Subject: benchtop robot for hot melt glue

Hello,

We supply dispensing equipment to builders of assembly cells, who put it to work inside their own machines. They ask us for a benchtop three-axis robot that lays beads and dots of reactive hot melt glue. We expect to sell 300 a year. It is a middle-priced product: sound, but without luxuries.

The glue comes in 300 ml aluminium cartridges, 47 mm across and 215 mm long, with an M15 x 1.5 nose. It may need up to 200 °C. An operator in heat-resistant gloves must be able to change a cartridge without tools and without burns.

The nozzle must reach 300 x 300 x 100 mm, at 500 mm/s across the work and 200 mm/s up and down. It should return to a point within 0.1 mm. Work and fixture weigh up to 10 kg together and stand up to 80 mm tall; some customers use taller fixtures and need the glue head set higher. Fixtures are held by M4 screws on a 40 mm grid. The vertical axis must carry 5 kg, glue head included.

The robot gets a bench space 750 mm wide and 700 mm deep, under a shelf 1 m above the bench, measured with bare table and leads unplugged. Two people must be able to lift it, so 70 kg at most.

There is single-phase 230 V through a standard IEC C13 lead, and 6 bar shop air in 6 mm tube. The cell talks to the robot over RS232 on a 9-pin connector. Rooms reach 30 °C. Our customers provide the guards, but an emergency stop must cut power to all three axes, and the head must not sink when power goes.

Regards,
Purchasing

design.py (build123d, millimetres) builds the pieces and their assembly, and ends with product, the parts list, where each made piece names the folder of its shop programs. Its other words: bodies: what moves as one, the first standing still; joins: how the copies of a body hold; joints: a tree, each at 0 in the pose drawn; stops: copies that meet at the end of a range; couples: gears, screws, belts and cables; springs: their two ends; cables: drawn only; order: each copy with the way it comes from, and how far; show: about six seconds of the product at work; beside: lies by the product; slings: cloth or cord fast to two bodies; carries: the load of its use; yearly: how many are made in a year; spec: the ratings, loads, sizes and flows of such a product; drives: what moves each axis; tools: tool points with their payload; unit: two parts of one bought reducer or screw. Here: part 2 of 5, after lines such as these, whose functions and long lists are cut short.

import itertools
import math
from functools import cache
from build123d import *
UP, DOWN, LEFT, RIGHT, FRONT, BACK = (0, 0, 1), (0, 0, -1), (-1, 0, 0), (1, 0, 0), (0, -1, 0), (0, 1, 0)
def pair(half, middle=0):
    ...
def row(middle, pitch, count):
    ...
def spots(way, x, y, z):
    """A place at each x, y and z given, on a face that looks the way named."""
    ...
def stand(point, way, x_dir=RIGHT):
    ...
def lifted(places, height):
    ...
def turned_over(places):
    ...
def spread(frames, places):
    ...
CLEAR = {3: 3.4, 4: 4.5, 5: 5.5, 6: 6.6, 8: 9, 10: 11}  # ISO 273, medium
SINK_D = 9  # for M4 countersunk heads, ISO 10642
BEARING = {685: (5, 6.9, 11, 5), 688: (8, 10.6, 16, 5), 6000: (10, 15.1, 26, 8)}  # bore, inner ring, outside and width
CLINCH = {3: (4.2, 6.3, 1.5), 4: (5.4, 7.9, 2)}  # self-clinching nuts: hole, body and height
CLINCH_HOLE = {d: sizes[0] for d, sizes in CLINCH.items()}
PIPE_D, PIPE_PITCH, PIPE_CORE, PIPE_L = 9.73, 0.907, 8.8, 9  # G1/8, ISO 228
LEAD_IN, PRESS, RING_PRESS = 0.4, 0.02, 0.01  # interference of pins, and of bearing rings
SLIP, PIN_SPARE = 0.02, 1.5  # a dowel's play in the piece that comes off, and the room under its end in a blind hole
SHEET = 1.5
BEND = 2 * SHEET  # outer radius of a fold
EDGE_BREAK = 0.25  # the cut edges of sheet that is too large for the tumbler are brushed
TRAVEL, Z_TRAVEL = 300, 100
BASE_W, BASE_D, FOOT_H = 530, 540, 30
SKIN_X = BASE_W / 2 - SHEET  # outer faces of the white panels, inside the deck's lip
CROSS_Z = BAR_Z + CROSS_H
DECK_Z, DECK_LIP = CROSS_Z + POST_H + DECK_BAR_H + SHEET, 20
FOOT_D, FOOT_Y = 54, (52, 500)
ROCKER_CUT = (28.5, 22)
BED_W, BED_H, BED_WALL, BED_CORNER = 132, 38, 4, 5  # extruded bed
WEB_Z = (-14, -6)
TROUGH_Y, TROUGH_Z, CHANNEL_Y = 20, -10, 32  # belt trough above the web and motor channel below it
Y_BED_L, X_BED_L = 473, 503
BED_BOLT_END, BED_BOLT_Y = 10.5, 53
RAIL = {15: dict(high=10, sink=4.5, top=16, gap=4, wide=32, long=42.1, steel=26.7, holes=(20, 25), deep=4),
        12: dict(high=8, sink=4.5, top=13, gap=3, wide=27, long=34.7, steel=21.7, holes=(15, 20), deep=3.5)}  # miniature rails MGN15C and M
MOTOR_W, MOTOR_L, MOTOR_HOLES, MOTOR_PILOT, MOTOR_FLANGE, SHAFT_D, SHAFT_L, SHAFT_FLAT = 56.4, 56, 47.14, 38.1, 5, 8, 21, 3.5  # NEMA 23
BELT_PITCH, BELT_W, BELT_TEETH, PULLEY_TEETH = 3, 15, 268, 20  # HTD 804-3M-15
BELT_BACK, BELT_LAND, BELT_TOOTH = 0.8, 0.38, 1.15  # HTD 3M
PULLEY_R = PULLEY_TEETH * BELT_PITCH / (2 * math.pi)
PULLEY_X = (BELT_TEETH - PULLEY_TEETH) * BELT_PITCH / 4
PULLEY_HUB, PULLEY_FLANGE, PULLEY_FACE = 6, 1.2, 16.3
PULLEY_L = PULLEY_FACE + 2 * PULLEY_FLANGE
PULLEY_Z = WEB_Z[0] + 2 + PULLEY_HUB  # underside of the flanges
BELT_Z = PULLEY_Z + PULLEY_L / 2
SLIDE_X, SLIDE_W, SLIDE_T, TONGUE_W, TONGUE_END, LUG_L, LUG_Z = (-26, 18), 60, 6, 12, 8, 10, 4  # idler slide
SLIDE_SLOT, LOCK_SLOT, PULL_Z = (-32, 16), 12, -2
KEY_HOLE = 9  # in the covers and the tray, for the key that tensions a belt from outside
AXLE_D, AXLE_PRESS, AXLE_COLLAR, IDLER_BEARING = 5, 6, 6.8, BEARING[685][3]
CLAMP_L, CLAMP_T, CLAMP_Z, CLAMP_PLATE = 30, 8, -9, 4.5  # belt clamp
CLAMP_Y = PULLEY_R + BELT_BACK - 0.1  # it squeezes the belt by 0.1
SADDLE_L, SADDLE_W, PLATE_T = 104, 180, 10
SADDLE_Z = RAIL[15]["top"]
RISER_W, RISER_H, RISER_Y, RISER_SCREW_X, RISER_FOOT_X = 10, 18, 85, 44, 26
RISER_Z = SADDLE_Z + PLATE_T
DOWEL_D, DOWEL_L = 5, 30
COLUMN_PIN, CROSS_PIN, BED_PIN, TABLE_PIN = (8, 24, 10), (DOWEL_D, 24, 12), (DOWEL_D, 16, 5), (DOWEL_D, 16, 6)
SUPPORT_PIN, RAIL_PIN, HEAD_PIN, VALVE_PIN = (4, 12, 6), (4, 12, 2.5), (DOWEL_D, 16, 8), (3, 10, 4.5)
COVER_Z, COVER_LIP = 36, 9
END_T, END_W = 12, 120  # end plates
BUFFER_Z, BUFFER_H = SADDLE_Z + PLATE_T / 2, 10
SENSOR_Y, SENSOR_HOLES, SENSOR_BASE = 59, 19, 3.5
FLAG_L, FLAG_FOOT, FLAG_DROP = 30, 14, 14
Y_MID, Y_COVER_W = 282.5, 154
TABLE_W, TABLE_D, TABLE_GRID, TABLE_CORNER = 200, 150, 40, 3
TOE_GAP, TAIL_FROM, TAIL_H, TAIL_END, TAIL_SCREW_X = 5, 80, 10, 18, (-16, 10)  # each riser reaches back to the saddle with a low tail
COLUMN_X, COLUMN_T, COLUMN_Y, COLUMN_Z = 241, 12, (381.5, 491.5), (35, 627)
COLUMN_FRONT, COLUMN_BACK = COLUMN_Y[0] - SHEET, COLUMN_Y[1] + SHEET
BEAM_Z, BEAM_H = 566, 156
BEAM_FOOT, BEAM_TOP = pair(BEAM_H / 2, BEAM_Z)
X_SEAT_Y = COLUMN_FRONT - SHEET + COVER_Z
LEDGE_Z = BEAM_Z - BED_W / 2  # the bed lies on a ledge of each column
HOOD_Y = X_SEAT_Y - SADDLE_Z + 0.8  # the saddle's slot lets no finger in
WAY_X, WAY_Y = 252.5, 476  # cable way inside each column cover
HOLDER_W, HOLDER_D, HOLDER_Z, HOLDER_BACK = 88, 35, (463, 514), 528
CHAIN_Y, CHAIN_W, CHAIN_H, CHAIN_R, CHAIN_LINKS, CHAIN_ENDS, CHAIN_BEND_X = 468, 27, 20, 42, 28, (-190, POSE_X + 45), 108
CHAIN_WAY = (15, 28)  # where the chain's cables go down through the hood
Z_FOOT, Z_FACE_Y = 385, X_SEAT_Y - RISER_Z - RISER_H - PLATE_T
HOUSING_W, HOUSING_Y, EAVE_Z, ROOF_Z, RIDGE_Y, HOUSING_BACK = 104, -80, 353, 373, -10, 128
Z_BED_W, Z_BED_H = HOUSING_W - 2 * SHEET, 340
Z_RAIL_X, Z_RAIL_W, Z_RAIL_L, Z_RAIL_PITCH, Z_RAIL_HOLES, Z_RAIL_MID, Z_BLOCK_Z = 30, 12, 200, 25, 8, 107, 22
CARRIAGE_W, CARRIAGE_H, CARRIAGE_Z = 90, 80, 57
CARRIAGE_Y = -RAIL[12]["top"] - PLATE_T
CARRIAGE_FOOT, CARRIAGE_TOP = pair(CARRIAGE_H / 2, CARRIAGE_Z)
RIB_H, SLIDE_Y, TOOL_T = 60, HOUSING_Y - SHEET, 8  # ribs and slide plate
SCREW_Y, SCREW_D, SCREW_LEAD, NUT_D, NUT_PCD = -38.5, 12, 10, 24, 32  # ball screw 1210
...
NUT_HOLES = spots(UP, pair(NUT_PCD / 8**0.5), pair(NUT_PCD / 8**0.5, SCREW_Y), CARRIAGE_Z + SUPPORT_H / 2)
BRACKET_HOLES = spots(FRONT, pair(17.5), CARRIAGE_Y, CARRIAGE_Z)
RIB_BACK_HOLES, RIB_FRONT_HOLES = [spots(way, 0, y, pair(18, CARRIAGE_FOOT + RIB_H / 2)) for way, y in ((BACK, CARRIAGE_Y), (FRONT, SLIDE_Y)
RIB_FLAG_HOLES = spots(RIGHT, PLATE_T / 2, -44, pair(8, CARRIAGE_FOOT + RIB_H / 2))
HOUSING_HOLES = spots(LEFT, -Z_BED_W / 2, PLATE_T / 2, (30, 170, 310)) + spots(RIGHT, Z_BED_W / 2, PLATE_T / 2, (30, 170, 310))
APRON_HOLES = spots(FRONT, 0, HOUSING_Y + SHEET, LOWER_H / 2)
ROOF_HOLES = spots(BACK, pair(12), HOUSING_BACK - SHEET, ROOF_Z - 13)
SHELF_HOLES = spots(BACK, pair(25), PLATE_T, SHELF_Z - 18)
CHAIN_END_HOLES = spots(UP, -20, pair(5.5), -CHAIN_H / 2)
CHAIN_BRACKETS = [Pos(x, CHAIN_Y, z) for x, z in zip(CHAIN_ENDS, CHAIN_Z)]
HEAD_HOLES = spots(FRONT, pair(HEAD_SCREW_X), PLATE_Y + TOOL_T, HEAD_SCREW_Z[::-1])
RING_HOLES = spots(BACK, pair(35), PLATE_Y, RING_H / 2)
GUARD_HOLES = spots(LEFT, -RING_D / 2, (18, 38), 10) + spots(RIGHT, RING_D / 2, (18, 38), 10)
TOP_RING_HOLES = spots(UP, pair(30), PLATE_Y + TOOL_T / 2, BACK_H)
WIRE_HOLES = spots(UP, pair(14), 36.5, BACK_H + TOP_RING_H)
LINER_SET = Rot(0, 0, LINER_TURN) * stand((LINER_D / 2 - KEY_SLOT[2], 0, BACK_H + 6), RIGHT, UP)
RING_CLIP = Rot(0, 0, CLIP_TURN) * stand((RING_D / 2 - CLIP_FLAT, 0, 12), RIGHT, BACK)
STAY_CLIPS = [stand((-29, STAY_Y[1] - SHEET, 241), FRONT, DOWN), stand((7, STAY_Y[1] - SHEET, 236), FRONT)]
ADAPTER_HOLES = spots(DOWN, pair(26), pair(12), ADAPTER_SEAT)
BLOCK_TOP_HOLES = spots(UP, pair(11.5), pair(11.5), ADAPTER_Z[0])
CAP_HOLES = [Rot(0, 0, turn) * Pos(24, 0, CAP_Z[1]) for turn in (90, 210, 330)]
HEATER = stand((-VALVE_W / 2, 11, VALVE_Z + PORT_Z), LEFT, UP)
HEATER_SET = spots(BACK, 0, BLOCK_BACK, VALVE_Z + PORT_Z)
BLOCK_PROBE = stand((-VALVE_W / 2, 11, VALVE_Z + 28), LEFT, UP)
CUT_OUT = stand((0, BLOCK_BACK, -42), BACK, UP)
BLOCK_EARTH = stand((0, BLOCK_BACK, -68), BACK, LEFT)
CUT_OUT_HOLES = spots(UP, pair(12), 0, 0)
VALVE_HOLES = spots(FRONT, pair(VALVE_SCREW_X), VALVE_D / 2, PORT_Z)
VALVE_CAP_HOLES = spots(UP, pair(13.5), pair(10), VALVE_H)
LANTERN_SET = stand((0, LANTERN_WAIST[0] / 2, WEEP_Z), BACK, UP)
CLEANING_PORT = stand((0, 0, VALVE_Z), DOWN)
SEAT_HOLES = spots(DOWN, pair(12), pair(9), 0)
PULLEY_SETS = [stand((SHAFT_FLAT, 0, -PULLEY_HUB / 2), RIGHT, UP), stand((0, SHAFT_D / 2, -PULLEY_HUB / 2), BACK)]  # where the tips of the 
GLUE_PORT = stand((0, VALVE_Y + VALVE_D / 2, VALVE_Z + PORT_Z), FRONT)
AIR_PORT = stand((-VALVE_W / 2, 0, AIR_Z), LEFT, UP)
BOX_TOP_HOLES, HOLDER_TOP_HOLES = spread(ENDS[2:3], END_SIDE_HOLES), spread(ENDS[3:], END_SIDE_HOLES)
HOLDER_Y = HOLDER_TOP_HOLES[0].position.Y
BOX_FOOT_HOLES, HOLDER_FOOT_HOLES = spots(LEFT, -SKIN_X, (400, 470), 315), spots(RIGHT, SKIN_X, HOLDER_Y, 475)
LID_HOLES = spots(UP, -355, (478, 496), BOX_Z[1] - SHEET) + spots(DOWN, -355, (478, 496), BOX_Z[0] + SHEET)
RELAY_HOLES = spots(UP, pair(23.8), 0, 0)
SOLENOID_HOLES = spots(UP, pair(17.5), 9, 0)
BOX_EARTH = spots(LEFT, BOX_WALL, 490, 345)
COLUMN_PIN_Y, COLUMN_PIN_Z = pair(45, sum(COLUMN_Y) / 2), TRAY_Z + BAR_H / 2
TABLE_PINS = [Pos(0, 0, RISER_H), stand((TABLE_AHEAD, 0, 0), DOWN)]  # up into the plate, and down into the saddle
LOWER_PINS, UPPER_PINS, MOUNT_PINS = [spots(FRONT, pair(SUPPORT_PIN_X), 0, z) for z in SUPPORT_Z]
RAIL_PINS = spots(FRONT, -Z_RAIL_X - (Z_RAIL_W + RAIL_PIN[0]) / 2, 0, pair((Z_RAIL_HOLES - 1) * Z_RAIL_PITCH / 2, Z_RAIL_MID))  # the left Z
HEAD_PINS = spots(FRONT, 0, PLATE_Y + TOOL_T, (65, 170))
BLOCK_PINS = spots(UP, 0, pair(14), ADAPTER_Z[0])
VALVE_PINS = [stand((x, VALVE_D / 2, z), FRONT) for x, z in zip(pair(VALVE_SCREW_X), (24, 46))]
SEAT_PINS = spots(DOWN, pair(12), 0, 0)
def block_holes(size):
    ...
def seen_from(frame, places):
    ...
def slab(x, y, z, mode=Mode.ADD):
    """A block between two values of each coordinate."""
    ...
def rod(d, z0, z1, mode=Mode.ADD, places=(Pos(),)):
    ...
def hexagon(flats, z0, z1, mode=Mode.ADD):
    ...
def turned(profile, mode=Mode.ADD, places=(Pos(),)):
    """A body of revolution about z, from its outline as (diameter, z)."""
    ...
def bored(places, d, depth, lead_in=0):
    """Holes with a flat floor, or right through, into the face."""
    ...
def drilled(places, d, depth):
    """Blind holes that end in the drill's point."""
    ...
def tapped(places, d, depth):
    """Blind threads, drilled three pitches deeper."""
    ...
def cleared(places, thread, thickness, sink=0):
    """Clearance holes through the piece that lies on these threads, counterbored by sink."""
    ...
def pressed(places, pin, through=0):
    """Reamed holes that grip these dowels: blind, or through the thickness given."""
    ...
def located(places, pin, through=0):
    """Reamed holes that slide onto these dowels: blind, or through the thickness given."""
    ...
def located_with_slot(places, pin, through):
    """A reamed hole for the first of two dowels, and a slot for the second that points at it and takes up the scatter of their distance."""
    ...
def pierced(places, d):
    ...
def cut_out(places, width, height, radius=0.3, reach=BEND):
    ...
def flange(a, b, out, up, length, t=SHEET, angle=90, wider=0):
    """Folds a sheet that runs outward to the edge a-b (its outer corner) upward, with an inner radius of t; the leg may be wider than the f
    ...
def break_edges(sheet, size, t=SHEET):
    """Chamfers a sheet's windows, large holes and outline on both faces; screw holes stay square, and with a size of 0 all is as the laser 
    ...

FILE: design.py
@cache
def make_saddle():
    with BuildPart() as saddle:
        slab(pair(SADDLE_L / 2), pair(SADDLE_W / 2), (SADDLE_Z, RISER_Z))
        cleared(spread(BLOCKS, block_holes(15)), 3, PLATE_T, 3.5)
        cleared(CLAMP_TOP_HOLES, 4, PLATE_T, 4.5)
        cleared(spread(RISER_SEATS, RISER_FOOT_HOLES), 4, PLATE_T, 4.5)
        bored(RISER_SEATS, DOWEL_D + SLIP, PLATE_T)  # dowels of the Z unit, or of the table
        bored(spread(RISER_SEATS, TAIL_HOLES), 4, PLATE_T)
        bored(FLAG_HOLES, 3, PLATE_T)
    return saddle.part


@cache
def make_riser():
    with BuildPart() as riser:
        slab(pair(SADDLE_L / 2), pair(RISER_W / 2), (0, RISER_H))
        bored(RISER_TOP_HOLES, 5, RISER_H)
        bored(RISER_FOOT_HOLES, 4, RISER_H)
        bored([Pos(0, 0, RISER_H)], DOWEL_D - PRESS, RISER_H)
    return riser.part


@cache
def make_table_riser():
    front, toe, tail, end = -SADDLE_L / 2, TABLE_AHEAD - SADDLE_L / 2 - TOE_GAP, TAIL_FROM + RISER_H - TAIL_H, TABLE_AHEAD + TAIL_END
    with BuildPart() as riser:
        with BuildSketch(Plane.XZ) as outline:
            Polygon((front, -PLATE_T), (toe, -PLATE_T), (toe, 0), (end, 0), (end, TAIL_H), (tail, TAIL_H), (TAIL_FROM, RISER_H), (front, RISER_H), align=None)
            fillet([outline.vertices().sort_by_distance(corner)[0] for corner in ((toe, 0), (tail, TAIL_H))], TOE_GAP - 0.5)
        extrude(amount=RISER_W / 2, both=True)
        tapped(RISER_TOP_HOLES, 5, 13)
        cleared(spread([Pos(TABLE_AHEAD, 0, 0)], TAIL_HOLES), 4, TAIL_H)
        pressed(TABLE_PINS[:1], TABLE_PIN, RISER_H + PLATE_T)
        pressed(TABLE_PINS[1:], TABLE_PIN, TAIL_H)
    return riser.part


@cache
def make_idler_slide():
    foot = WEB_Z[0] - SLIDE_T
    with BuildPart() as slide:
        slab(SLIDE_X, pair(SLIDE_W / 2), (foot, WEB_Z[0]))
        slab((SLIDE_X[0], TONGUE_END), pair(TONGUE_W / 2), (WEB_Z[0], TROUGH_Z))
        slab((SLIDE_X[0], SLIDE_X[0] + LUG_L), pair(TONGUE_W / 2), (TROUGH_Z, LUG_Z))
        with BuildSketch(Plane.XY.offset(WEB_Z[0])):
            with Locations(*[(at.position.X, at.position.Y) for at in LOCK_HOLES]):
                SlotOverall(LOCK_SLOT, CLEAR[4])
        extrude(amount=-SLIDE_T, mode=Mode.SUBTRACT)
        bored([Pos(0, 0, TROUGH_Z)], AXLE_PRESS - PRESS, TROUGH_Z - foot)
        bored(spots(LEFT, SLIDE_X[0], 0, PULL_Z), 4, LUG_L)
    return slide.part


@cache
def make_idler_axle():
    foot, groove, journal = WEB_Z[0] - SLIDE_T + 1, PULLEY_Z + PULLEY_L + 0.1, AXLE_D - 0.01
    with BuildPart() as axle:
        turned([(0, foot), (AXLE_PRESS - 1, foot), (AXLE_PRESS, foot + 0.5), (AXLE_PRESS, TROUGH_Z), (AXLE_COLLAR, TROUGH_Z), (AXLE_COLLAR, PULLEY_Z),
                (journal, PULLEY_Z), (journal, groove), (4, groove), (4, groove + 0.8), (journal, groove + 0.8), (journal, groove + 1.7), (journal - 1, groove + 2.2), (0, groove + 2.2)])  # groove for DIN 6799 4
    return axle.part


@cache
def make_idler_spacer():
    with BuildPart() as spacer:
        rod(AXLE_COLLAR, 0, PULLEY_L - 2 * IDLER_BEARING)
        rod(AXLE_D + 0.1, 0, PULLEY_L, Mode.SUBTRACT)
    return spacer.part


@cache
def make_belt_block():
    with BuildPart() as block:
        slab(pair(CLAMP_L / 2), (CLAMP_Y, CLAMP_Y + CLAMP_T), (CLAMP_Z, SADDLE_Z))
        bored(CLAMP_HOLES, 3, CLAMP_T)
        tapped(CLAMP_TOP_HOLES, 4, 11)
    return block.part


@cache
def make_home_flag():
    y = SENSOR_Y - SHEET / 2
    with BuildPart() as flag:
        slab(pair(FLAG_L / 2), (y + BEND, y + FLAG_FOOT), (SADDLE_Z - SHEET, SADDLE_Z))
        flange((-FLAG_L / 2, y, SADDLE_Z), (FLAG_L / 2, y, SADDLE_Z), FRONT, DOWN, FLAG_DROP)
        pierced(FLAG_HOLES, CLEAR[3])
    return flag.part


def make_y_cover(edge=EDGE_BREAK):
    x, y = Y_BED_L / 2 + END_T + SHEET, Y_COVER_W / 2
    drop = COVER_Z - (DECK_Z - CROSS_Z - BED_H) - 0.5
    with BuildPart() as cover:
        slab(pair(x - BEND), pair(y - BEND), (COVER_Z - SHEET, COVER_Z))
        for end, way in ((-x, LEFT), (x, RIGHT)):
            flange((end, BEND - y, COVER_Z), (end, y - BEND, COVER_Z), way, DOWN, drop, wider=BEND - 0.5)
        for side, way in ((-y, FRONT), (y, BACK)):
            flange((BEND - x, side, COVER_Z), (x - BEND, side, COVER_Z), way, DOWN, COVER_LIP, wider=1)
        pierced(seen_from(Y_AXIS, spread(ENDS[:2], END_FACE_HOLES)), CLEAR[4])
        break_edges(cover, edge)
    return cover.part


def make_fixture_plate():
    risers = [Pos(0, y, -RISER_H) for y in pair(RISER_Y)]
    with BuildPart() as plate:
        slab(pair(TABLE_D / 2), pair(TABLE_W / 2), (0, PLATE_T))
        fillet(plate.edges().filter_by(Axis.Z), TABLE_CORNER)
        bored(spots(UP, row(0, TABLE_GRID, 4), row(0, TABLE_GRID, 5), PLATE_T), 4, PLATE_T)
        cleared(spread(risers, RISER_TOP_HOLES), 5, PLATE_T, 5.5)
        bored(lifted(risers, RISER_H + PLATE_T), DOWEL_D + SLIP, PLATE_T)
    return plate.part


# ================================================================ gantry
@cache
def make_column():
    (front, back), (foot, top), seat = COLUMN_Y, COLUMN_Z, X_SEAT_Y + BED_H
    with BuildPart() as column:
        with BuildSketch(Plane.YZ) as outline:
            Polygon((front, foot), (back, foot), (back, top), (seat, top), (seat, LEDGE_Z), (front, LEDGE_Z), align=None)
            fillet(outline.vertices().sort_by_distance((seat, LEDGE_Z))[0], BED_CORNER - 0.5)
        extrude(amount=COLUMN_T / 2, both=True)
        bored(spots(RIGHT, COLUMN_T / 2, COLUMN_BOLT_Y, COLUMN_BOLT_Z), CLEAR[8], COLUMN_T)
        located_with_slot(spots(RIGHT, -COLUMN_T / 2, COLUMN_PIN_Y, COLUMN_PIN_Z), COLUMN_PIN, COLUMN_T)
        bored(spots(RIGHT, COLUMN_T / 2, WAY_Y, BEAM_Z), 18, COLUMN_T)  # cable way
        tapped(spots(FRONT, 0, seat, pair(BED_BOLT_Y, BEAM_Z)), 6, 14)
        tapped(COLUMN_FACE_HOLES + COLUMN_BACK_HOLES + HOOD_HOLES, 4, 9)
    return column.part


def column_cover(side, edge):
    """Wraps a column from outside and closes the beam's end; side is -1 on the left and 1 on the right."""
    x = side * BASE_W / 2
    wall, foot = (side * SKIN_X, x), DECK_Z + 0.3
    with BuildPart() as cover:
        slab(wall, (COLUMN_FRONT + BEND, COLUMN_BACK - BEND), (foot, LEDGE_Z + SHEET))
        slab(wall, (COLUMN_FRONT + 0.3, COLUMN_Y[1] - 0.3), (LEDGE_Z + SHEET, BEAM_TOP - BEND))
        for y, way in ((COLUMN_FRONT, FRONT), (COLUMN_BACK, BACK)):
            flange((x, y, foot), (x, y, LEDGE_Z), way, (-side, 0, 0), BASE_W / 2 - COLUMN_X + COLUMN_T / 2)
        pierced(spread([Pos(side * COLUMN_X, 0, 0)], COLUMN_FACE_HOLES + COLUMN_BACK_HOLES), CLEAR[4])
        pierced(HOLDER_TOP_HOLES if side > 0 else BOX_TOP_HOLES, CLEAR[4])
        pierced(HOLDER_FOOT_HOLES if side > 0 else BOX_FOOT_HOLES, CLINCH_HOLE[4])
        if side < 0:
            pierced([GROMMET], 20)
        else:
            pierced(X_PULL, KEY_HOLE)
        break_edges(cover, edge)
    return cover.part


def make_left_cover(edge=EDGE_BREAK):
    return column_cover(-1, edge)


def make_right_cover(edge=EDGE_BREAK):
    return column_cover(1, edge)


def make_beam_cover(edge=EDGE_BREAK):
    x, y, between = BASE_W / 2, COLUMN_FRONT - SHEET, COLUMN_X - COLUMN_T / 2 - 2
    with BuildPart() as cover:
        slab(pair(x), (y, COLUMN_FRONT), (BEAM_FOOT, BEAM_TOP - BEND))
        slab(pair(between + SHEET), (y, COLUMN_FRONT), (BEAM_FOOT, BEAM_FOOT + BEND + 1), Mode.SUBTRACT)  # relief for the lower lip
        slab(pair(between), (y, COLUMN_FRONT), (BEAM_FOOT + BEND, BEAM_Z))
        flange((-x, y, BEAM_TOP), (x, y, BEAM_TOP), UP, BACK, COVER_LIP)
        flange((-between, y, BEAM_FOOT), (between, y, BEAM_FOOT), DOWN, BACK, COVER_LIP)
        pierced(spread(ENDS[2:], END_TOP_HOLES), CLEAR[4])
        break_edges(cover, edge)
    return cover.part


def make_hood(edge=EDGE_BREAK):
    x, between = BASE_W / 2, COLUMN_X - COLUMN_T / 2 - 1
    with BuildPart() as hood:
        slab(pair(x), (COLUMN_Y[1], COLUMN_BACK), (LEDGE_Z + 0.3, BEAM_TOP - BEND))
        slab(pair(between), (COLUMN_Y[1], COLUMN_BACK), (BEAM_FOOT + BEND, BEAM_Z))
        flange((-x, COLUMN_BACK, BEAM_TOP), (x, COLUMN_BACK, BEAM_TOP), UP, FRONT, COLUMN_BACK - HOOD_Y)
        flange((-between, COLUMN_BACK, BEAM_FOOT), (between, COLUMN_BACK, BEAM_FOOT), DOWN, FRONT, COLUMN_BACK - HOOD_Y)
        pierced(spread(COLUMNS, HOOD_HOLES), CLEAR[4])
        pierced(spread(CHAIN_BRACKETS[:1], CHAIN_END_HOLES), CLINCH_HOLE[3])
        cut_out([CHAIN_GROMMET], *CHAIN_WAY, 6)
        cut_out(lifted(spread(IDLERS[1:], LOCK_HOLES), COLUMN_BACK - X_SEAT_Y + WEB_Z[0]), LOCK_SLOT + 2, KEY_HOLE, 4)
        cut_out([stand((x, COLUMN_BACK, BEAM_Z), BACK) for x in row(6 - PULLEY_X, 10, 7)], 4, 60, 1.5)  # vents behind the motor
        break_edges(hood, edge)
    return hood.part


def make_pendant_holder():
    x, (foot, top) = BASE_W / 2, HOLDER_Z
    with BuildPart() as holder:
        slab((x, x + SHEET), pair(HOLDER_W / 2 - BEND, HOLDER_Y), (foot, HOLDER_BACK))
        for side, way, back in ((-1, FRONT, BACK), (1, BACK, FRONT)):
            y = HOLDER_Y + side * HOLDER_W / 2
            flange((x, y, foot), (x, y, top), way, RIGHT, HOLDER_D - BEND)
            flange((x + HOLDER_D, y, foot), (x + HOLDER_D, y, top), RIGHT, back, 12)
        pierced(HOLDER_TOP_HOLES[:1] + HOLDER_FOOT_HOLES, CLEAR[4])
    return holder.part


# ================================================================ Z unit
def make_z_bed():
    risers = seen_from(Z_UNIT, RISERS[2:])
    with BuildPart() as bed:
        slab(pair(Z_BED_W / 2), (0, PLATE_T), (0, Z_BED_H))
        bored(Z_RAIL_SEATS + spread([Z_HOME], SENSOR_SEATS), 3, PLATE_T)
        cleared(spread(risers, RISER_TOP_HOLES), 5, PLATE_T, 5.5)
        bored(lifted(risers, RISER_H + PLATE_T), DOWEL_D + SLIP, PLATE_T)
        cleared(LOWER_HOLES + UPPER_HOLES + MOUNT_HOLES, 4, PLATE_T, 4.5)
        pressed(LOWER_PINS + UPPER_PINS + MOUNT_PINS, SUPPORT_PIN, PLATE_T)
        pressed(RAIL_PINS, RAIL_PIN, PLATE_T)
        bored(SHELF_HOLES, 4, PLATE_T)
        tapped(HOUSING_HOLES, 3, 7)
    return bed.part


def make_z_carriage():
    with BuildPart() as carriage:
        slab(pair(CARRIAGE_W / 2), (CARRIAGE_Y, CARRIAGE_Y + PLATE_T), (CARRIAGE_FOOT, CARRIAGE_TOP))
        cleared(spread(Z_BLOCKS, block_holes(12)), 3, PLATE_T, 3)
        cleared(spread(RIBS, RIB_BACK_HOLES), 5, PLATE_T, 5.5)
        bored(BRACKET_HOLES, 4, PLATE_T)
    return carriage.part


@cache
def make_z_rib():
    with BuildPart() as rib:
        slab(pair(PLATE_T / 2), (SLIDE_Y, CARRIAGE_Y), (CARRIAGE_FOOT, CARRIAGE_FOOT + RIB_H))
        tapped(RIB_BACK_HOLES + RIB_FRONT_HOLES, 5, 12)
        bored(RIB_FLAG_HOLES, 3, PLATE_T)
    return rib.part


def make_nut_bracket():
    front, top = 2 * SCREW_Y - CARRIAGE_Y, CARRIAGE_Z + SUPPORT_H / 2
    with BuildPart() as bracket:
        slab(pair(SUPPORT_W / 2), (front, CARRIAGE_Y), (top - SUPPORT_H, top))
        bored([Pos(0, SCREW_Y, top)], NUT_D + 0.02, SUPPORT_H, LEAD_IN)
        bored(NUT_HOLES, 4, SUPPORT_H)
        cleared(BRACKET_HOLES, 4, CARRIAGE_Y - front)
    return bracket.part


def make_upper_block():
    top = UPPER_TOP - CAP_GAP
    with BuildPart() as block:
        slab(pair(SUPPORT_W / 2), (SCREW_Y - 19.5, 0), (UPPER_Z, top))
        bored([Pos(0, SCREW_Y, top)], BEARING[6000][2], 2 * BEARING[6000][3] - CAP_GAP, LEAD_IN)
        bored([Pos(0, SCREW_Y, top)], 22, SUPPORT_H)
        tapped(lifted(BEARING_CAP_HOLES, -CAP_GAP), 3, 8)
        tapped(UPPER_HOLES, 4, 12)
        located(UPPER_PINS, SUPPORT_PIN)
    return block.part


def make_bearing_cap():
    with BuildPart() as cap:
        slab(pair(SUPPORT_W / 2), pair(19.5, SCREW_Y), (UPPER_TOP, UPPER_TOP + CAP_T))
        fillet(cap.edges().filter_by(Axis.Z), 3)
        bored([Pos(0, SCREW_Y, UPPER_TOP + CAP_T)], 22, CAP_T)
        cleared(BEARING_CAP_HOLES, 3, CAP_T)
    return cap.part


def make_lower_block():
    with BuildPart() as block:
        slab(pair(SUPPORT_W / 2), (HOUSING_Y + SHEET, 0), (0, LOWER_H))
        bored([Pos(0, SCREW_Y, LOWER_H)], BEARING[688][2] + RING_PRESS, BEARING[688][3] + FLOAT, LEAD_IN)  # the outer ring slides as the screw warms
        bored([Pos(0, SCREW_Y, LOWER_H)], 13, LOWER_H)
        tapped(LOWER_HOLES, 4, 12)
        located(LOWER_PINS, SUPPORT_PIN)
        tapped(APRON_HOLES, 3, 7)
    return block.part


def make_motor_mount():
    with BuildPart() as mount:
        slab(pair(MOUNT_W / 2), (-MOUNT_D, 0), (MOUNT_Z, MOUNT_Z + PLATE_T))
        bored(turned_over([Z_MOTOR]), MOTOR_PILOT + 0.1, PLATE_T, LEAD_IN)
        bored(spread([Z_MOTOR], MOTOR_SEATS), 4, PLATE_T)
        tapped(MOUNT_HOLES, 4, 12)
        located(MOUNT_PINS, SUPPORT_PIN)
    return mount.part


def make_screw_spacer():
    with BuildPart() as spacer:
        rod(14.5, 0, SPACER_L)
        rod(10.1, 0, SPACER_L, Mode.SUBTRACT)
    return spacer.part


def make_z_flag():
    tip, foot = Z_SENSOR_Z - Z_TRAVEL + 1.5, CARRIAGE_FOOT + 14
    with BuildPart() as flag:
        with BuildSketch(Plane.YZ.offset(Z_RAIL_X + PLATE_T / 2)) as outline:
            Polygon((-52, foot), (-36, foot), (-36, tip - 24), (-10, tip - 24), (-10, tip), (-52, tip - 12), align=None)
            fillet(outline.vertices(), 1.5)
        extrude(amount=SHEET)
        pierced(spread(RIBS[1:], RIB_FLAG_HOLES), CLEAR[3])
    return flag.part

def make_slide_plate():
    with BuildPart() as plate:
        slab(pair(BACK_W / 2), (SLIDE_Y - TOOL_T, SLIDE_Y), (CARRIAGE_FOOT, HEAD_Z + BACK_H - Z_FOOT))
        cleared(spread(RIBS, RIB_FRONT_HOLES), 5, TOOL_T, 5.2)
        bored(seen_from(Z_UNIT, spread([HEAD], HEAD_HOLES)), 4, TOOL_T)
        pressed(seen_from(Z_UNIT, spread([HEAD], HEAD_PINS)), HEAD_PIN, TOOL_T)
    return plate.part


def make_z_cover(edge=EDGE_BREAK):
    x, roof = HOUSING_W / 2, Z_BED_W / 2 - 0.5
    slope = math.degrees(math.atan2(ROOF_Z - EAVE_Z, RIDGE_Y - HOUSING_Y))
    rise = Vector(0, math.cos(math.radians(slope)), math.sin(math.radians(slope)))
    under = Vector(0, rise.Z, -rise.Y)
    eave, ridge = [BEND * math.tan(math.radians(angle / 2)) for angle in (90 - slope, slope)]  # setbacks of the roof's two folds
    top = EAVE_Z - eave
    with BuildPart() as cover:
        slab(pair(x - BEND), (HOUSING_Y, HOUSING_Y + SHEET), (0, top))
        for side, way in ((-x, LEFT), (x, RIGHT)):
            flange((side, HOUSING_Y, 0), (side, HOUSING_Y, top), way, BACK, PLATE_T - HOUSING_Y)
        with BuildSketch(Plane.YZ.offset(-x), Plane.YZ.offset(x - SHEET)):  # the sides rise with the roof
            Polygon((HOUSING_Y + BEND, top), (PLATE_T, top), (PLATE_T, ROOF_Z), (RIDGE_Y, ROOF_Z), (HOUSING_Y + BEND, EAVE_Z + BEND * rise.Z / rise.Y), align=None)
        extrude(amount=SHEET)
        flange((BEND - x, HOUSING_Y, EAVE_Z), (x - BEND, HOUSING_Y, EAVE_Z), UP, BACK, (RIDGE_Y - HOUSING_Y) / rise.Y - ridge, angle=90 - slope, wider=roof - x + BEND)
        flange((-roof, RIDGE_Y, ROOF_Z), (roof, RIDGE_Y, ROOF_Z), rise, under, HOUSING_BACK - BEND - RIDGE_Y, angle=slope)
        flange((-roof, HOUSING_BACK, ROOF_Z), (roof, HOUSING_BACK, ROOF_Z), BACK, DOWN, 20)
        cut_out([stand((side, HOUSING_Y, 0), FRONT) for side in pair(Z_RAIL_X)], PLATE_T + 2, 2 * (CARRIAGE_FOOT + RIB_H + Z_TRAVEL + 5), 2)  # the ribs pass here
        pierced(HOUSING_HOLES + APRON_HOLES + ROOF_HOLES, CLEAR[3])
        break_edges(cover, edge)
    return cover.part


def make_chain_box():
    x, floor, back = HOUSING_W / 2, SHELF_Z - SHEET, HOUSING_BACK - SHEET
    front, wall = PLATE_T + BEND, ROOF_Z - SHEET - 0.3 - floor
    with BuildPart() as box:
        slab(pair(x - BEND), (front, back - BEND), (floor, SHELF_Z))
        flange((BEND - x, PLATE_T, SHELF_Z), (x - BEND, PLATE_T, SHELF_Z), FRONT, DOWN, 25)
        flange((-x, front, floor), (-x, back - BEND, floor), LEFT, UP, wall)
        flange((x, front, floor), (x, CHAIN_Y - Z_FACE_Y - CHAIN_W, floor), RIGHT, UP, wall)
        flange((BEND - x, back, floor), (x - BEND, back, floor), BACK, UP, wall - SHEET)
        pierced(SHELF_HOLES, CLEAR[4])
        pierced(ROOF_HOLES + seen_from(Z_UNIT, spread(CHAIN_BRACKETS[1:], CHAIN_END_HOLES)), CLINCH_HOLE[3])
    return box.part


# ================================================================ barrel
def d_plate(d, back, z0, z1):
    """A round front that runs straight back to the plate behind it."""
    rod(d, z0, z1)
    slab(pair(d / 2), (0, d), (z0, z1))
    slab(pair(d), (back, 2 * d), (z0, z1), Mode.SUBTRACT)


def make_back_plate():
    with BuildPart() as plate:
        slab(pair(BACK_W / 2), (PLATE_Y, PLATE_Y + TOOL_T), (0, BACK_H))
        chamfer(plate.edges().filter_by(Axis.Y).group_by(Axis.Z)[0], (BACK_W - RING_D) / 2)
        cleared(HEAD_HOLES, 4, TOOL_T, 4)
        located(HEAD_PINS + spread([Pos(0, 0, -HEAD_SCREW_PITCH)], HEAD_PINS), HEAD_PIN, TOOL_T)
        cleared(RING_HOLES, 5, TOOL_T, 5.2)
        tapped(TOP_RING_HOLES, 4, 12)
    return plate.part


def make_lower_ring():
    with BuildPart() as ring:
        d_plate(RING_D, PLATE_Y, 0, RING_H)
        cut_out([RING_CLIP * Pos(0, 0, CLIP_FLAT)], RING_H, 2 * RING_H, reach=CLIP_FLAT)
        bored([Pos(0, 0, RING_H)], SLEEVE_SEAT, RING_H - CUSHION_Z)
        bored([Pos(0, 0, RING_H)], SLEEVE_BORE, RING_H - RING_FLOOR)
        bored([Pos(0, 0, RING_H)], RING_HOLE, RING_H)
        cleared(lifted(ADAPTER_HOLES, SPACER_T), 4, RING_FLOOR)
        tapped(RING_HOLES, 5, 15)
        tapped(GUARD_HOLES, 4, 7)
        bored([RING_CLIP], 4, (RING_D - SLEEVE_BORE) / 2)
    return ring.part


def make_upper_ring():
    top = BACK_H + TOP_RING_H
    with BuildPart() as ring:
        d_plate(TOP_RING_D, PLATE_Y + TOOL_T, BACK_H, top)
        bored([stand((0, 0, BACK_H), DOWN)], SLEEVE_SEAT, SLEEVE_Z[1] - BACK_H)
        bored([Pos(0, 0, top)], LINER_BUSH[1], TOP_RING_H)
        bored(WIRE_HOLES, WIRE_BUSH_D, TOP_RING_H)
        cleared(TOP_RING_HOLES, 4, TOP_RING_H)
        rod(4, 0, TOP_RING_D / 2, Mode.SUBTRACT, [LINER_SET])
    return ring.part


def make_liner_bush():
    bore, outside = LINER_BUSH
    with BuildPart() as bush:
        rod(outside - 0.1, SLEEVE_Z[1], BACK_H + TOP_RING_H)
        rod(bore, SLEEVE_Z[1], BACK_H + TOP_RING_H, Mode.SUBTRACT)
        rod(4.2, 0, outside, Mode.SUBTRACT, [LINER_SET])  # the set screw passes here, and keeps the bush in
    return bush.part


def make_conduit_bracket():
    (front, back), foot = STAY_Y, BACK_H + TOP_RING_H
    with BuildPart() as bracket:
        slab(pair(STAY_W / 2), (front, back - BEND), (foot, foot + SHEET))
        flange((-STAY_W / 2, back, foot), (STAY_W / 2, back, foot), BACK, UP, STAY_H)
        pierced(lifted(TOP_RING_HOLES, TOP_RING_H), CLEAR[4])
        pierced(STAY_CLIPS, CLINCH_HOLE[4])
    return bracket.part


def make_sleeve():
    with BuildPart() as sleeve:
        rod(SLEEVE_D, *SLEEVE_Z)
        rod(SLEEVE_BORE, *SLEEVE_Z, Mode.SUBTRACT)
    return sleeve.part


def make_heat_spacer():
    with BuildPart() as spacer:
        rod(SLEEVE_BORE - 0.6, RING_FLOOR, ADAPTER_SEAT)
        rod(SPIGOT_D + 0.4, RING_FLOOR, ADAPTER_SEAT, Mode.SUBTRACT)
        cleared(ADAPTER_HOLES, 4, SPACER_T)
    return spacer.part


def make_adapter():
    (foot, top), floor = ADAPTER_Z, LINER_Z[0]
    with BuildPart() as adapter:
        turned([(GLUE_WAY, foot), (SPIGOT_D - 1, foot), (SPIGOT_D, foot + 0.5), (SPIGOT_D, ADAPTER_SEAT), (ADAPTER_D, ADAPTER_SEAT), (ADAPTER_D, top),
                (LINER_D, top), (LINER_D, floor + RELIEF), (LINER_D + 0.6, floor + RELIEF), (LINER_D + 0.6, floor), (NOSE_D, floor), (NOSE_D, floor - NOSE_THREAD),
                (NOSE_D - NOSE_PITCH, floor - NOSE_THREAD), (NOSE_D - NOSE_PITCH, NOSE_Z), (GLUE_WAY, NOSE_Z)])
        rod(NOSE_GROOVE, NOSE_Z, NOSE_Z + NOSE_CORD, Mode.SUBTRACT)
        cleared(BLOCK_TOP_HOLES, 4, floor - foot, 5)
        tapped(ADAPTER_HOLES, 4, 7.5)
        located(BLOCK_PINS, VALVE_PIN)
    return adapter.part


def make_liner():
    (foot, top), (tip, outlet) = LINER_Z, PROBE_Z
    relief, groove = foot + LINER_THREADS[0], PROBE_D + 0.1
    with BuildPart() as liner:
        rod(LINER_D, foot, top)
        chamfer(liner.edges().filter_by(GeomType.CIRCLE), 1)
        turned([(LINER_D - 2.4, relief), (LINER_D, relief), (LINER_D, relief + RELIEF), (LINER_D - 2.4, relief + RELIEF)], Mode.SUBTRACT)
        rod(LINER_BORE, foot, top, Mode.SUBTRACT)
        with BuildSketch(Plane(stand((LINER_D / 2, 0, LINER_SET.position.Z - 1), RIGHT, UP))):
            SlotOverall(*KEY_SLOT[:2])
        extrude(amount=-KEY_SLOT[2], mode=Mode.SUBTRACT)
        with BuildSketch(Plane(stand((-LINER_D / 2, 0, (tip + outlet) / 2), LEFT, UP))):
            SlotCenterToCenter(outlet - tip, groove)
        extrude(amount=-PROBE_D, mode=Mode.SUBTRACT)
    return liner.part


def make_cap():
    foot, top = CAP_Z
    relief = foot + CAP_THREAD
    with BuildPart() as cap:
        turned([(LINER_D, foot), (CAP_D, foot), (CAP_D, top - 1), (CAP_D - 2, top), (PIPE_D, top), (PIPE_D, top - PIPE_L), (PIPE_CORE, top - PIPE_L), (PIPE_CORE, CAP_CEILING), (CAP_BORE, CAP_CEILING),
                (CAP_BORE, relief + RELIEF), (LINER_D + 0.6, relief + RELIEF), (LINER_D + 0.6, relief), (LINER_D, relief)])
        rod(GASKET_GROOVE[0], CAP_CEILING - GASKET_GROOVE[1], CAP_CEILING, Mode.SUBTRACT)
        tapped(CAP_HOLES, 4, 9)
    return cap.part


def make_cap_cover():
    foot, top = CAP_COVER_Z
    with BuildPart() as cover:
        turned([(CAP_D + 0.3, foot), (CAP_COVER_D, foot), (CAP_COVER_D, top - 1), (CAP_COVER_D - 2, top), (CAP_COVER_HOLE, top), (CAP_COVER_HOLE, CAP_Z[1]), (CAP_D + 0.3, CAP_Z[1])])
        with Locations(*lifted(CAP_HOLES, top - CAP_Z[1])):
            CounterSinkHole(CLEAR[4] / 2, SINK_D / 2, top - CAP_Z[1], 90)
    return cover.part


# ================================================================ valve
def make_heater_block():
    front, top = VALVE_Y + VALVE_D / 2, ADAPTER_Z[0]
    with BuildPart() as block:
        slab(pair(VALVE_W / 2), (front, BLOCK_BACK), (VALVE_Z, top))
        bored([Pos(0, 0, top)], GLUE_WAY, top - VALVE_Z)
        bored([Pos(0, 0, top)], 12, SEAL_DEEP)
        bored([CLEANING_PORT], 8, 10)  # M8 x 1 for a DIN 908 plug
        bored([GLUE_PORT], 4.2, -front)
        bored([GLUE_PORT], 9, SEAL_DEEP)
        tapped(BLOCK_TOP_HOLES, 4, 9)
        tapped(seen_from(HEAD, spread([VALVE], VALVE_HOLES)), 4, 13)
        bored([HEATER], HEATER_D, VALVE_W)
        bored(HEATER_SET, 4, BLOCK_BACK - HEATER.position.Y)
        pressed(BLOCK_PINS + seen_from(HEAD, spread([VALVE], VALVE_PINS)), VALVE_PIN)
        tapped([BLOCK_PROBE], 4, 8)
        tapped([BLOCK_EARTH], 4, 9)
        tapped(spread([CUT_OUT], CUT_OUT_HOLES), 3, 7)
    return block.part


def make_valve_body():
    top = [Pos(0, 0, VALVE_H)]
    with BuildPart() as body:
        slab(pair(VALVE_W / 2), pair(VALVE_D / 2), (0, VALVE_H))
        bored(top, CYLINDER_D, VALVE_H - CYLINDER_Z, 0.8)
        bored([Pos(0, 0, CYLINDER_Z)], BUSH_D, BUSH_THREAD + 0.5)
        bored([Pos(0, 0, CYLINDER_Z)], BUSH_D - BUSH_PITCH, CYLINDER_Z - BUSH_Z)
        bored([Pos(0, 0, BUSH_Z)], LANTERN_D, BUSH_Z - GLAND_Z - SEAL_H, LEAD_IN)
        bored([Pos(0, 0, GLAND_Z + SEAL_H)], GLAND_D, SEAL_H, SEAL_LEAD_IN)
        bored(top, NEEDLE_D + 0.2, VALVE_H)
        drilled([stand((0, 0, 0), DOWN)], *CHAMBER)
        bored(spots(BACK, 0, VALVE_D / 2, PORT_Z), 4.2, VALVE_D / 2)  # glue comes in from the block
        bored(spots(FRONT, 0, -VALVE_D / 2, WEEP_Z), 4.2, VALVE_D / 2)  # weep hole between the two seals
        rod(3, 0, VALVE_D / 2, Mode.SUBTRACT, [LANTERN_SET])
        drilled([AIR_PORT], 4.2, 9.5)
        bored([AIR_PORT], 5, 6)
        drilled([Pos(-8.4, 0, CYLINDER_Z)], 2.8, CYLINDER_Z - AIR_Z - 1.5)  # air rises under the piston
        cleared(VALVE_HOLES, 4, VALVE_D, 4.5)
        tapped(VALVE_CAP_HOLES + SEAT_HOLES, 3, 7)
        located(VALVE_PINS, VALVE_PIN)
        pressed(SEAT_PINS, VALVE_PIN)
    return body.part


def make_valve_cap():
    with BuildPart() as cap:
        slab(pair(VALVE_W / 2), pair(VALVE_D / 2), (VALVE_H, VALVE_H + VALVE_CAP_T))
        rod(BOSS_D, VALVE_H, VALVE_H + BOSS_H)
        bored([stand((0, 0, VALVE_H), DOWN)], SPRING_D + 0.5, PISTON_Z + PISTON_H + SPRING_L - VALVE_H)
        bored([Pos(0, 0, VALVE_H + BOSS_H)], 4, BOSS_H)
        cleared(VALVE_CAP_HOLES, 3, VALVE_CAP_T)
        bored([Pos(9.5, 0, VALVE_H + VALVE_CAP_T)], 2, VALVE_CAP_T)  # vent over the piston
    return cap.part


def make_seat_block():
    with BuildPart() as block:
        slab(pair(SEAT_W / 2), pair(SEAT_D / 2), (-SEAT_H, 0))
        bored([Pos()], NOZZLE_THREAD, SEAT_H)
        bored([Pos()], 12, SEAL_DEEP)
        cleared(SEAT_HOLES, 3, SEAT_H)
        located(SEAT_PINS, VALVE_PIN, SEAT_H)
    return block.part


def make_nozzle():
    foot, shoulder, seat = NOZZLE_Z
    with BuildPart() as nozzle:
        hexagon(NOZZLE_AF, foot, shoulder)
        turned([(0, shoulder), (6.4, shoulder), (6.4, shoulder + 1.5), (NOZZLE_THREAD, shoulder + 1.5), (NOZZLE_THREAD, seat - 0.7), (NOZZLE_THREAD - 1.4, seat), (0, seat)])
        turned([(NOZZLE_AF - 1, foot), (NOZZLE_AF + 3, foot), (NOZZLE_AF + 3, foot + 2)], Mode.SUBTRACT)
        bored([Pos(0, 0, seat)], NOZZLE_WAY, seat - foot, 0.5)  # the chamfer is the needle's seat
        bored([stand((0, 0, foot), DOWN)], STEM_SOCKET, STEM_Z[1] - foot)
    return nozzle.part


def make_nozzle_stem():
    tip, top = STEM_Z
    with BuildPart() as stem:
        turned([(STEM_BORE, tip), (2.5, tip), (STEM_D, tip + STEM_TAPER), (STEM_D, top - 0.5), (STEM_D - 1, top), (STEM_BORE, top)])
    return stem.part


def make_needle():
    tip, top = NOZZLE_Z[2] - 1, NEEDLE_TOP
    with BuildPart() as needle:
        turned([(0, tip), (1, tip), (NEEDLE_D, tip + 1.5), (NEEDLE_D, PISTON_Z), (2.3, PISTON_Z), (2.3, PISTON_Z + 1.1), (3, PISTON_Z + 1.1), (3, top - 0.4), (2.2, top), (0, top)])
    return needle.part


def make_piston():
    d, (root, wide), middle = CYLINDER_D - 0.08, PISTON_GROOVE, PISTON_Z + PISTON_H / 2
    with BuildPart() as piston:
        rod(d, PISTON_Z, PISTON_Z + PISTON_H)
        chamfer(piston.edges().filter_by(GeomType.CIRCLE), LEAD_IN)
        turned([(root, middle - wide / 2), (d, middle - wide / 2), (d, middle + wide / 2), (root, middle + wide / 2)], Mode.SUBTRACT)
        rod(PISTON_BOSS[0], PISTON_Z + PISTON_H, PISTON_TOP)  # centres the spring and meets the stroke screw
        tapped([stand((0, 0, PISTON_Z), DOWN)], 3, NEEDLE_STUD + 1)  # blind, so that no air passes the thread
    return piston.part


def make_needle_bush():
    top, neck = CYLINDER_Z - BUSH_Z, BUSH_D - 1.5 * BUSH_PITCH
    with BuildPart() as bush:
        turned([(0, 0), (neck, 0), (neck, top - BUSH_THREAD), (BUSH_D - 1, top - BUSH_THREAD), (BUSH_D, top - BUSH_THREAD + 0.5), (BUSH_D, top), (0, top)])
        rod(NEEDLE_D + 0.1, 0, top, Mode.SUBTRACT)
        slab(pair(BUSH_D), pair(BUSH_SLOT / 2), (top - BUSH_SLOT, top), Mode.SUBTRACT)  # for a screwdriver
    return bush.part


def make_lantern_ring():
    d, (waist, wide) = LANTERN_D - 0.05, LANTERN_WAIST
    low, high = pair(wide / 2, LANTERN_H / 2)
    with BuildPart() as ring:
        turned([(0, 0), (d, 0), (d, low), (waist, low), (waist, high), (d, high), (d, LANTERN_H), (0, LANTERN_H)])
        rod(NEEDLE_D + 0.1, 0, LANTERN_H, Mode.SUBTRACT)
        bored(spots(FRONT, 0, -LANTERN_D, LANTERN_H / 2), 2, LANTERN_D)  # lets a leak reach the weep hole
    return ring.part


def make_valve_spring():
    with BuildPart() as spring:
        rod(SPRING_D, 0, SPRING_L)
        rod(SPRING_D - 2 * SPRING_WIRE, 0, SPRING_L, Mode.SUBTRACT)
    return spring.part


def make_head_guard():
    (front, back), (foot, edge, top) = GUARD_Y, GUARD_Z
    with BuildPart() as guard:
        slab(pair(GUARD_X - BEND), (front, front + SHEET), (foot, top))
        for side, way in ((-GUARD_X, LEFT), (GUARD_X, RIGHT)):
            flange((side, front, foot), (side, front, top), way, BACK, back - front)
        slab(pair(2 * GUARD_X), (2 * front, GUARD_TAB), (edge, 2 * top), Mode.SUBTRACT)  # conduit and air tube come in over this edge
        pierced(lifted(GUARD_HOLES, GUARD_GAP), CLEAR[4])
    return guard.part


# ================================================================ side box
def make_side_box(edge=EDGE_BREAK):
    (left, right), (front, back), (foot, top) = BOX_X, BOX_Y, BOX_Z
    with BuildPart() as box:
        slab((BOX_WALL, right), (front + BEND, back - 2), (foot + BEND, top - BEND))
        flange((right, front, foot + BEND), (right, front, top - BEND), FRONT, LEFT, right - left, wider=BEND - 0.3)
        for z, way in ((foot, DOWN), (top, UP)):
            flange((right, front + BEND, z), (right, back - 2, z), way, LEFT, right - left, wider=1.2)
        cut_out(ROCKERS[1:], *ROCKER_CUT)
        cut_out(CONTROLS, CONTROL_CUT, CONTROL_CUT)
        for places, d in (([TOGGLE], TOGGLE_D), ([GAUGE], GAUGE_D), ([REGULATOR], KNOB_NECK), (BULKHEADS, BULKHEAD_D)):
            pierced(places, d + 0.3)
        for at, d in zip(SOCKETS, SOCKET_D):
            pierced([at], d + 0.3)
        pierced(BOX_TOP_HOLES + BOX_FOOT_HOLES, CLEAR[4])
        pierced(LID_HOLES, CLEAR[3])
        pierced([GROMMET], 20)
        pierced(spread(RELAYS, RELAY_HOLES) + BOX_EARTH, 4)
        pierced(spread([SOLENOID], SOLENOID_HOLES), 3)
        break_edges(box, edge)
    return box.part


def make_box_lid(edge=EDGE_BREAK):
    (left, right), (front, back), foot, top = BOX_X, BOX_Y, BOX_Z[0] + SHEET, BOX_Z[1] - SHEET
    wall, tab = (left, left + SHEET), (470, back - 2 * BEND)
    with BuildPart() as lid:
        slab(wall, (front + 1.8, back - BEND), (foot + 0.3, top - 0.3))
        for z, inward in ((foot, 1), (top, -1)):
            slab(wall, (tab[0] - SHEET, back), (z, z + inward * BEND), Mode.SUBTRACT)
            flange((left, tab[0], z), (left, tab[1], z), (0, 0, -inward), RIGHT, 16)
        flange((left, back, foot + BEND), (left, back, top - BEND), BACK, RIGHT, right - left - 0.3, wider=BEND - 0.3)
        pierced(LID_HOLES, CLINCH_HOLE[3])
        cut_out([stand((BOX_MID, back, z), BACK) for middle in (345, 590) for z in row(middle, 9, 6)], 60, 3.5, 1.5)  # vents
        break_edges(lid, edge)
    return lid.part


def make_connection_board():
    with BuildPart() as board:
        slab(pair(BOARD_W / 2), pair(BOARD_D / 2), (0, BOARD_T))
        pierced(lifted(BOARD_POSTS, BOARD_POST), 3.2)
    return board.part


# ================================================================ bought: fasteners, bearings and seals
SOCKET_HEAD = {3: (5.5, 2.5), 4: (7, 3), 5: (8.5, 4), 6: (10, 5), 8: (13, 6)}  # ISO 4762: head diameter and key
ROUND_HEAD = {"ISO7045": (8, 3.1, 1.4, 4.9), "ISO7380": (5.7, 1.65, 0.3, 2.6)}  # M4 pan head and M3 button head: diameter, height, rim and top
NUT = {"ISO4032 M3": (3, 5.5, 2.4), "ISO4032 M4": (4, 7, 3.2), "ISO4032 M10": (10, 16, 8.4), "ISO4035 M4": (4, 7, 2)}


def thread_and_length(name):
    return [int(number) for number in name.split()[1].lstrip("M").split("x")]


@cache
def make_fastener(name):
    """A standard screw, stud, pin or nut by its name."""
    standard = name.split()[0]
    with BuildPart() as part:
        if name in NUT:
            d, flats, height = NUT[name]
            hexagon(flats, 0, height)
            rod(d, 0, height, Mode.SUBTRACT)
        elif standard == "CLINCH":
            d, = thread_and_length(name)
            hole, body, height = CLINCH[d]
            turned([(d, -0.9), (hole, -0.9), (hole, 0), (body, 0), (body, height), (d, height)])
        else:
            d, length = thread_and_length(name)
            tip = [(0, -length), (0.8 * d, -length), (d, 0.1 * d - length)]
            if standard == "ISO4762":
                head, key = SOCKET_HEAD[d]
                turned([*tip, (d, 0), (head, 0), (head, 0.9 * d), (head - 0.2 * d, d), (0, d)])
                hexagon(key, 0.45 * d, d, Mode.SUBTRACT)
            elif standard in ROUND_HEAD:
                head, height, rim, top = ROUND_HEAD[standard]
                turned([*tip, (d, 0), (head, 0), (head, rim), (0.65 * head + 0.35 * top + 0.4, (rim + height) / 2), (top, height), (0, height)])
                if standard == "ISO7045":
                    for across, along in ((0.5, 2.1), (2.1, 0.5)):
                        slab(pair(across), pair(along), (1, height), Mode.SUBTRACT)
                else:
                    hexagon(2, 0.5, height, Mode.SUBTRACT)
            elif standard == "ISO10642":
                turned([*tip, (d, -0.62 * d), (2.24 * d, 0), (0, 0)])
                hexagon(2.5, -1.7, 0, Mode.SUBTRACT)
            elif standard == "ISO4026":
                turned([*tip, (d, 0), (0, 0)])
                hexagon(d / 2, -d / 2, 0, Mode.SUBTRACT)
            else:
                rod(d, 0, length)
                ends = part.edges().filter_by(GeomType.CIRCLE).sort_by(Axis.Z)
                chamfer(ends if standard == "ISO2338" else ends[-1], 0.1 * d)
    return part.part


@cache
def make_ring(bore, outside, z0, z1):
    with BuildPart() as ring:
        rod(outside, z0, z1)
        rod(bore, z0, z1, Mode.SUBTRACT)
    return ring.part


def make_inner_ring(number):
    bore, inner, _, width = BEARING[number]
    return make_ring(bore, inner, 0, width)


def make_outer_ring(number):
    _, inner, outside, width = BEARING[number]
    return make_ring(inner + 0.2, outside, 0, width)


@cache
def make_o_ring(bore, cord):
    with BuildPart() as ring:
        Torus((bore + cord) / 2, cord / 2)
    return ring.part


@cache
def make_panel_nut(d, flats, under, height):
    with BuildPart() as nut:
        hexagon(flats, under - height, under)
        rod(d, under - height, under, Mode.SUBTRACT)
    return nut.part


@cache
def make_hex_spacer(d, flats, length):
    with BuildPart() as spacer:
        hexagon(flats, 0, length)
        rod(d, -2 * d, 0)
        bored([Pos(0, 0, length)], d, 2.5 * d - 0.5)
    return spacer.part


@cache
def make_weld_stud():
    with BuildPart() as stud:
        turned([(0, 0), (5, 0), (5, 0.8), (4, 0.8), (4, 9.6), (3.2, 10), (0, 10)])
    return stud.part


@cache
def make_circlip():
    with BuildPart() as clip:
        rod(9, 0, 0.7)
        rod(4, 0, 0.7, Mode.SUBTRACT)
        slab((0, 5), pair(1.7), (0, 0.7), Mode.SUBTRACT)
    return clip.part


@cache
def make_buffer():
    with BuildPart() as buffer:
        rod(15, 0, BUFFER_H)
        rod(4, -8, 0)
    return buffer.part


@cache
def make_stop_pad():
    with BuildPart() as pad:
        turned([(0, 0), (10, 0), (8.4, -PAD_H), (0, -PAD_H)])
    return pad.part


@cache
def make_foot():
    with BuildPart() as foot:
        turned([(0, PAD_H), (FOOT_D, PAD_H), (FOOT_D, 7), (FOOT_D - 4, 9), (FOOT_D - 8, 9), (FOOT_D - 12, 12), (20, 15), (10, 15), (10, FOOT_H + 22), (0, FOOT_H + 22)])
    return foot.part


@cache
def make_foot_pad():
    with BuildPart() as pad:
        rod(FOOT_D - 4, 0, PAD_H)
    return pad.part


# ================================================================ bought: guides and drives
def rail_section(size, play=0):
    side, waist, high = size / 2 + play, 0.42 * size + play, RAIL[size]["high"]
    with BuildSketch(Plane.YZ) as section:
        Polygon((0, 0), (side, 0), (side, 0.45 * high), (waist, 0.58 * high), (waist, 0.68 * high), (side, 0.8 * high), (side, high + play), (0, high + play), align=None)
        mirror(about=Plane.YZ)
    return section.sketch


@cache
def make_rail(size, length, pitch, holes):
    with BuildPart() as rail:
        extrude(rail_section(size), length / 2, both=True)
        with Locations(*spots(UP, row(0, pitch, holes), 0, RAIL[size]["high"])):
            CounterBoreHole(1.75, 3, RAIL[size]["sink"])
    return rail.part


@cache
def make_rail_block(size):
    sizes = RAIL[size]
    with BuildPart() as block:
        slab(pair(sizes["steel"] / 2), pair(sizes["wide"] / 2), (sizes["gap"], sizes["top"]))
        slab(pair(sizes["long"] / 2), pair(sizes["wide"] / 2 - 0.5), (sizes["gap"], sizes["top"] - 0.6))  # end caps with their wipers
        extrude(rail_section(size, 0.05), sizes["long"], both=True, mode=Mode.SUBTRACT)
        bored(block_holes(size), 3, sizes["deep"])
    return block.part


def motor_body(z0, z1):
    slab(pair(MOTOR_W / 2), pair(MOTOR_W / 2), (z0, z1))
    corner = pair(MOTOR_HOLES / 2 + 5)
    cut_out(spots(UP, corner, corner, (z0 + z1) / 2), 19.6, 19.6, 4.8, (z1 - z0) / 2)  # room for the screws' heads
    rod(SHAFT_D + 0.2, z0, z1, Mode.SUBTRACT)


@cache
def make_motor_caps():
    with BuildPart() as caps:
        slab(pair(MOTOR_W / 2), pair(MOTOR_W / 2), (-MOTOR_FLANGE, 0))
        fillet(caps.edges().filter_by(Axis.Z), 4)
        rod(MOTOR_PILOT, 0, 1.6)
        bored(MOTOR_SEATS + turned_over(MOTOR_SEATS), 5.1, MOTOR_FLANGE)
        rod(SHAFT_D + 0.2, -MOTOR_FLANGE, 1.6, Mode.SUBTRACT)
        motor_body(-MOTOR_L, 14 - MOTOR_L)
        rod(8, 0, 2, places=[MOTOR_LEAD * Pos(0, 0, -2)])
    return caps.part


@cache
def make_motor_stator():
    with BuildPart() as stator:
        motor_body(14 - MOTOR_L, -MOTOR_FLANGE)
        rod(38.4, 14 - MOTOR_L, -MOTOR_FLANGE, Mode.SUBTRACT)
    return stator.part


@cache
def make_motor_rotor():
    with BuildPart() as rotor:
        rod(SHAFT_D, 1 - MOTOR_L, SHAFT_L)
        rod(38, 15 - MOTOR_L, -MOTOR_FLANGE - 1)
        slab((SHAFT_FLAT, SHAFT_D), pair(SHAFT_D), (2, SHAFT_L), Mode.SUBTRACT)
    return rotor.part


def make_brake():
    with BuildPart() as brake:
        rod(46, -MOTOR_L - BRAKE_L, -MOTOR_L)
    return brake.part


def toothed_wheel():
    tips = PULLEY_R - BELT_LAND
    with BuildSketch(Plane.XY.offset(PULLEY_FLANGE)) as teeth:
        Circle(tips)
        with PolarLocations(tips, PULLEY_TEETH, 180 / PULLEY_TEETH):
            RectangleRounded(2.56, 2, 0.88, mode=Mode.SUBTRACT)
    extrude(teeth.sketch, PULLEY_FACE)
    rod(23, 0, PULLEY_FLANGE)
    rod(23, PULLEY_L - PULLEY_FLANGE, PULLEY_L)


@cache
def make_pulley():
    with BuildPart() as pulley:
        toothed_wheel()
        rod(16, -PULLEY_HUB, 0)
        rod(SHAFT_D, -PULLEY_HUB, PULLEY_L, Mode.SUBTRACT)
        rod(3, -1, 5, Mode.SUBTRACT, PULLEY_SETS)
    return pulley.part


@cache
def make_idler():
    _, _, seat, width = BEARING[685]
    with BuildPart() as idler:
        toothed_wheel()
        bored([Pos(0, 0, PULLEY_L), stand((0, 0, 0), DOWN)], seat - RING_PRESS, width)
        rod(seat - 2, 0, PULLEY_L, Mode.SUBTRACT)
    return idler.part


def belt_point(along, inward):
    """A point of the loop, so far along the pitch line from the motor's side of the clamped run, and so far inside it."""
    run, half = 2 * PULLEY_X, BELT_TEETH * BELT_PITCH / 2
    side, along, r = 1 if along < half else -1, along % half, PULLEY_R - inward
    turn = max(along - run, 0) / PULLEY_R
    return side * (min(along, run) - PULLEY_X + r * math.sin(turn)), side * r * math.cos(turn)

@cache
def make_belt():
    tooth = [(-0.95, 0), (-0.45, BELT_TOOTH), (0.45, BELT_TOOTH), (0.95, 0)]
    with BuildPart() as belt:
        with BuildSketch(Plane.XY.offset(BELT_Z)):
            SlotCenterToCenter(2 * PULLEY_X, 2 * (PULLEY_R + BELT_BACK))
            Polygon(*[belt_point((k + 0.5) * BELT_PITCH + along, BELT_LAND + deep) for k in range(BELT_TEETH) for along, deep in tooth][::-1], align=None, mode=Mode.SUBTRACT)
        extrude(amount=BELT_W / 2, both=True)
    return belt.part


@cache
def make_clamp_plate():
    face = PULLEY_R - BELT_LAND
    with BuildPart() as plate:
        slab(pair(CLAMP_L / 2), (face - CLAMP_PLATE, face), pair(12.2, BELT_Z))
        cut_out(spots(UP, row(0, BELT_PITCH, CLAMP_L // BELT_PITCH), face, BELT_Z), 2, 2.5, 0.4, BELT_W)
        pierced(CLAMP_HOLES, CLEAR[3])
    return plate.part


def make_ball_screw():
    shoulder, end = UPPER_TOP - 2 * BEARING[6000][3], COUPLING_Z + 11
    with BuildPart() as screw:
        turned([(0, 5), (7, 5), (8, 5.5), (8, LOWER_H), (10.5, LOWER_H), (SCREW_D, LOWER_H + 1), (SCREW_D, shoulder), (10, shoulder), (10, COUPLING_Z - 0.5),
                (SHAFT_D, COUPLING_Z - 0.5), (SHAFT_D, end), (0, end)])
        slab(pair(SHAFT_D), (-SHAFT_D, -SHAFT_FLAT), (COUPLING_Z, end), Mode.SUBTRACT)
    return screw.part


def make_lock_nut():
    with BuildPart() as nut:
        turned([(10, 0), (14, 0), (18, 1), (18, LOCK_NUT_H), (10, LOCK_NUT_H)])
        with PolarLocations(9, 4):
            Box(3, 3, 3 * LOCK_NUT_H, mode=Mode.SUBTRACT)
    return nut.part


def make_ball_nut():
    seat = CARRIAGE_Z + SUPPORT_H / 2
    with BuildPart() as nut:
        rod(40, seat, seat + PLATE_T)
        slab(pair(20), pair(15), (seat, seat + PLATE_T), Mode.INTERSECT)
        rod(NUT_D - 0.02, seat - 30, seat)
        rod(SCREW_D, seat - 30, seat + PLATE_T, Mode.SUBTRACT)
        cleared(seen_from(Pos(0, SCREW_Y, 0), NUT_HOLES), 4, PLATE_T)
    return nut.part
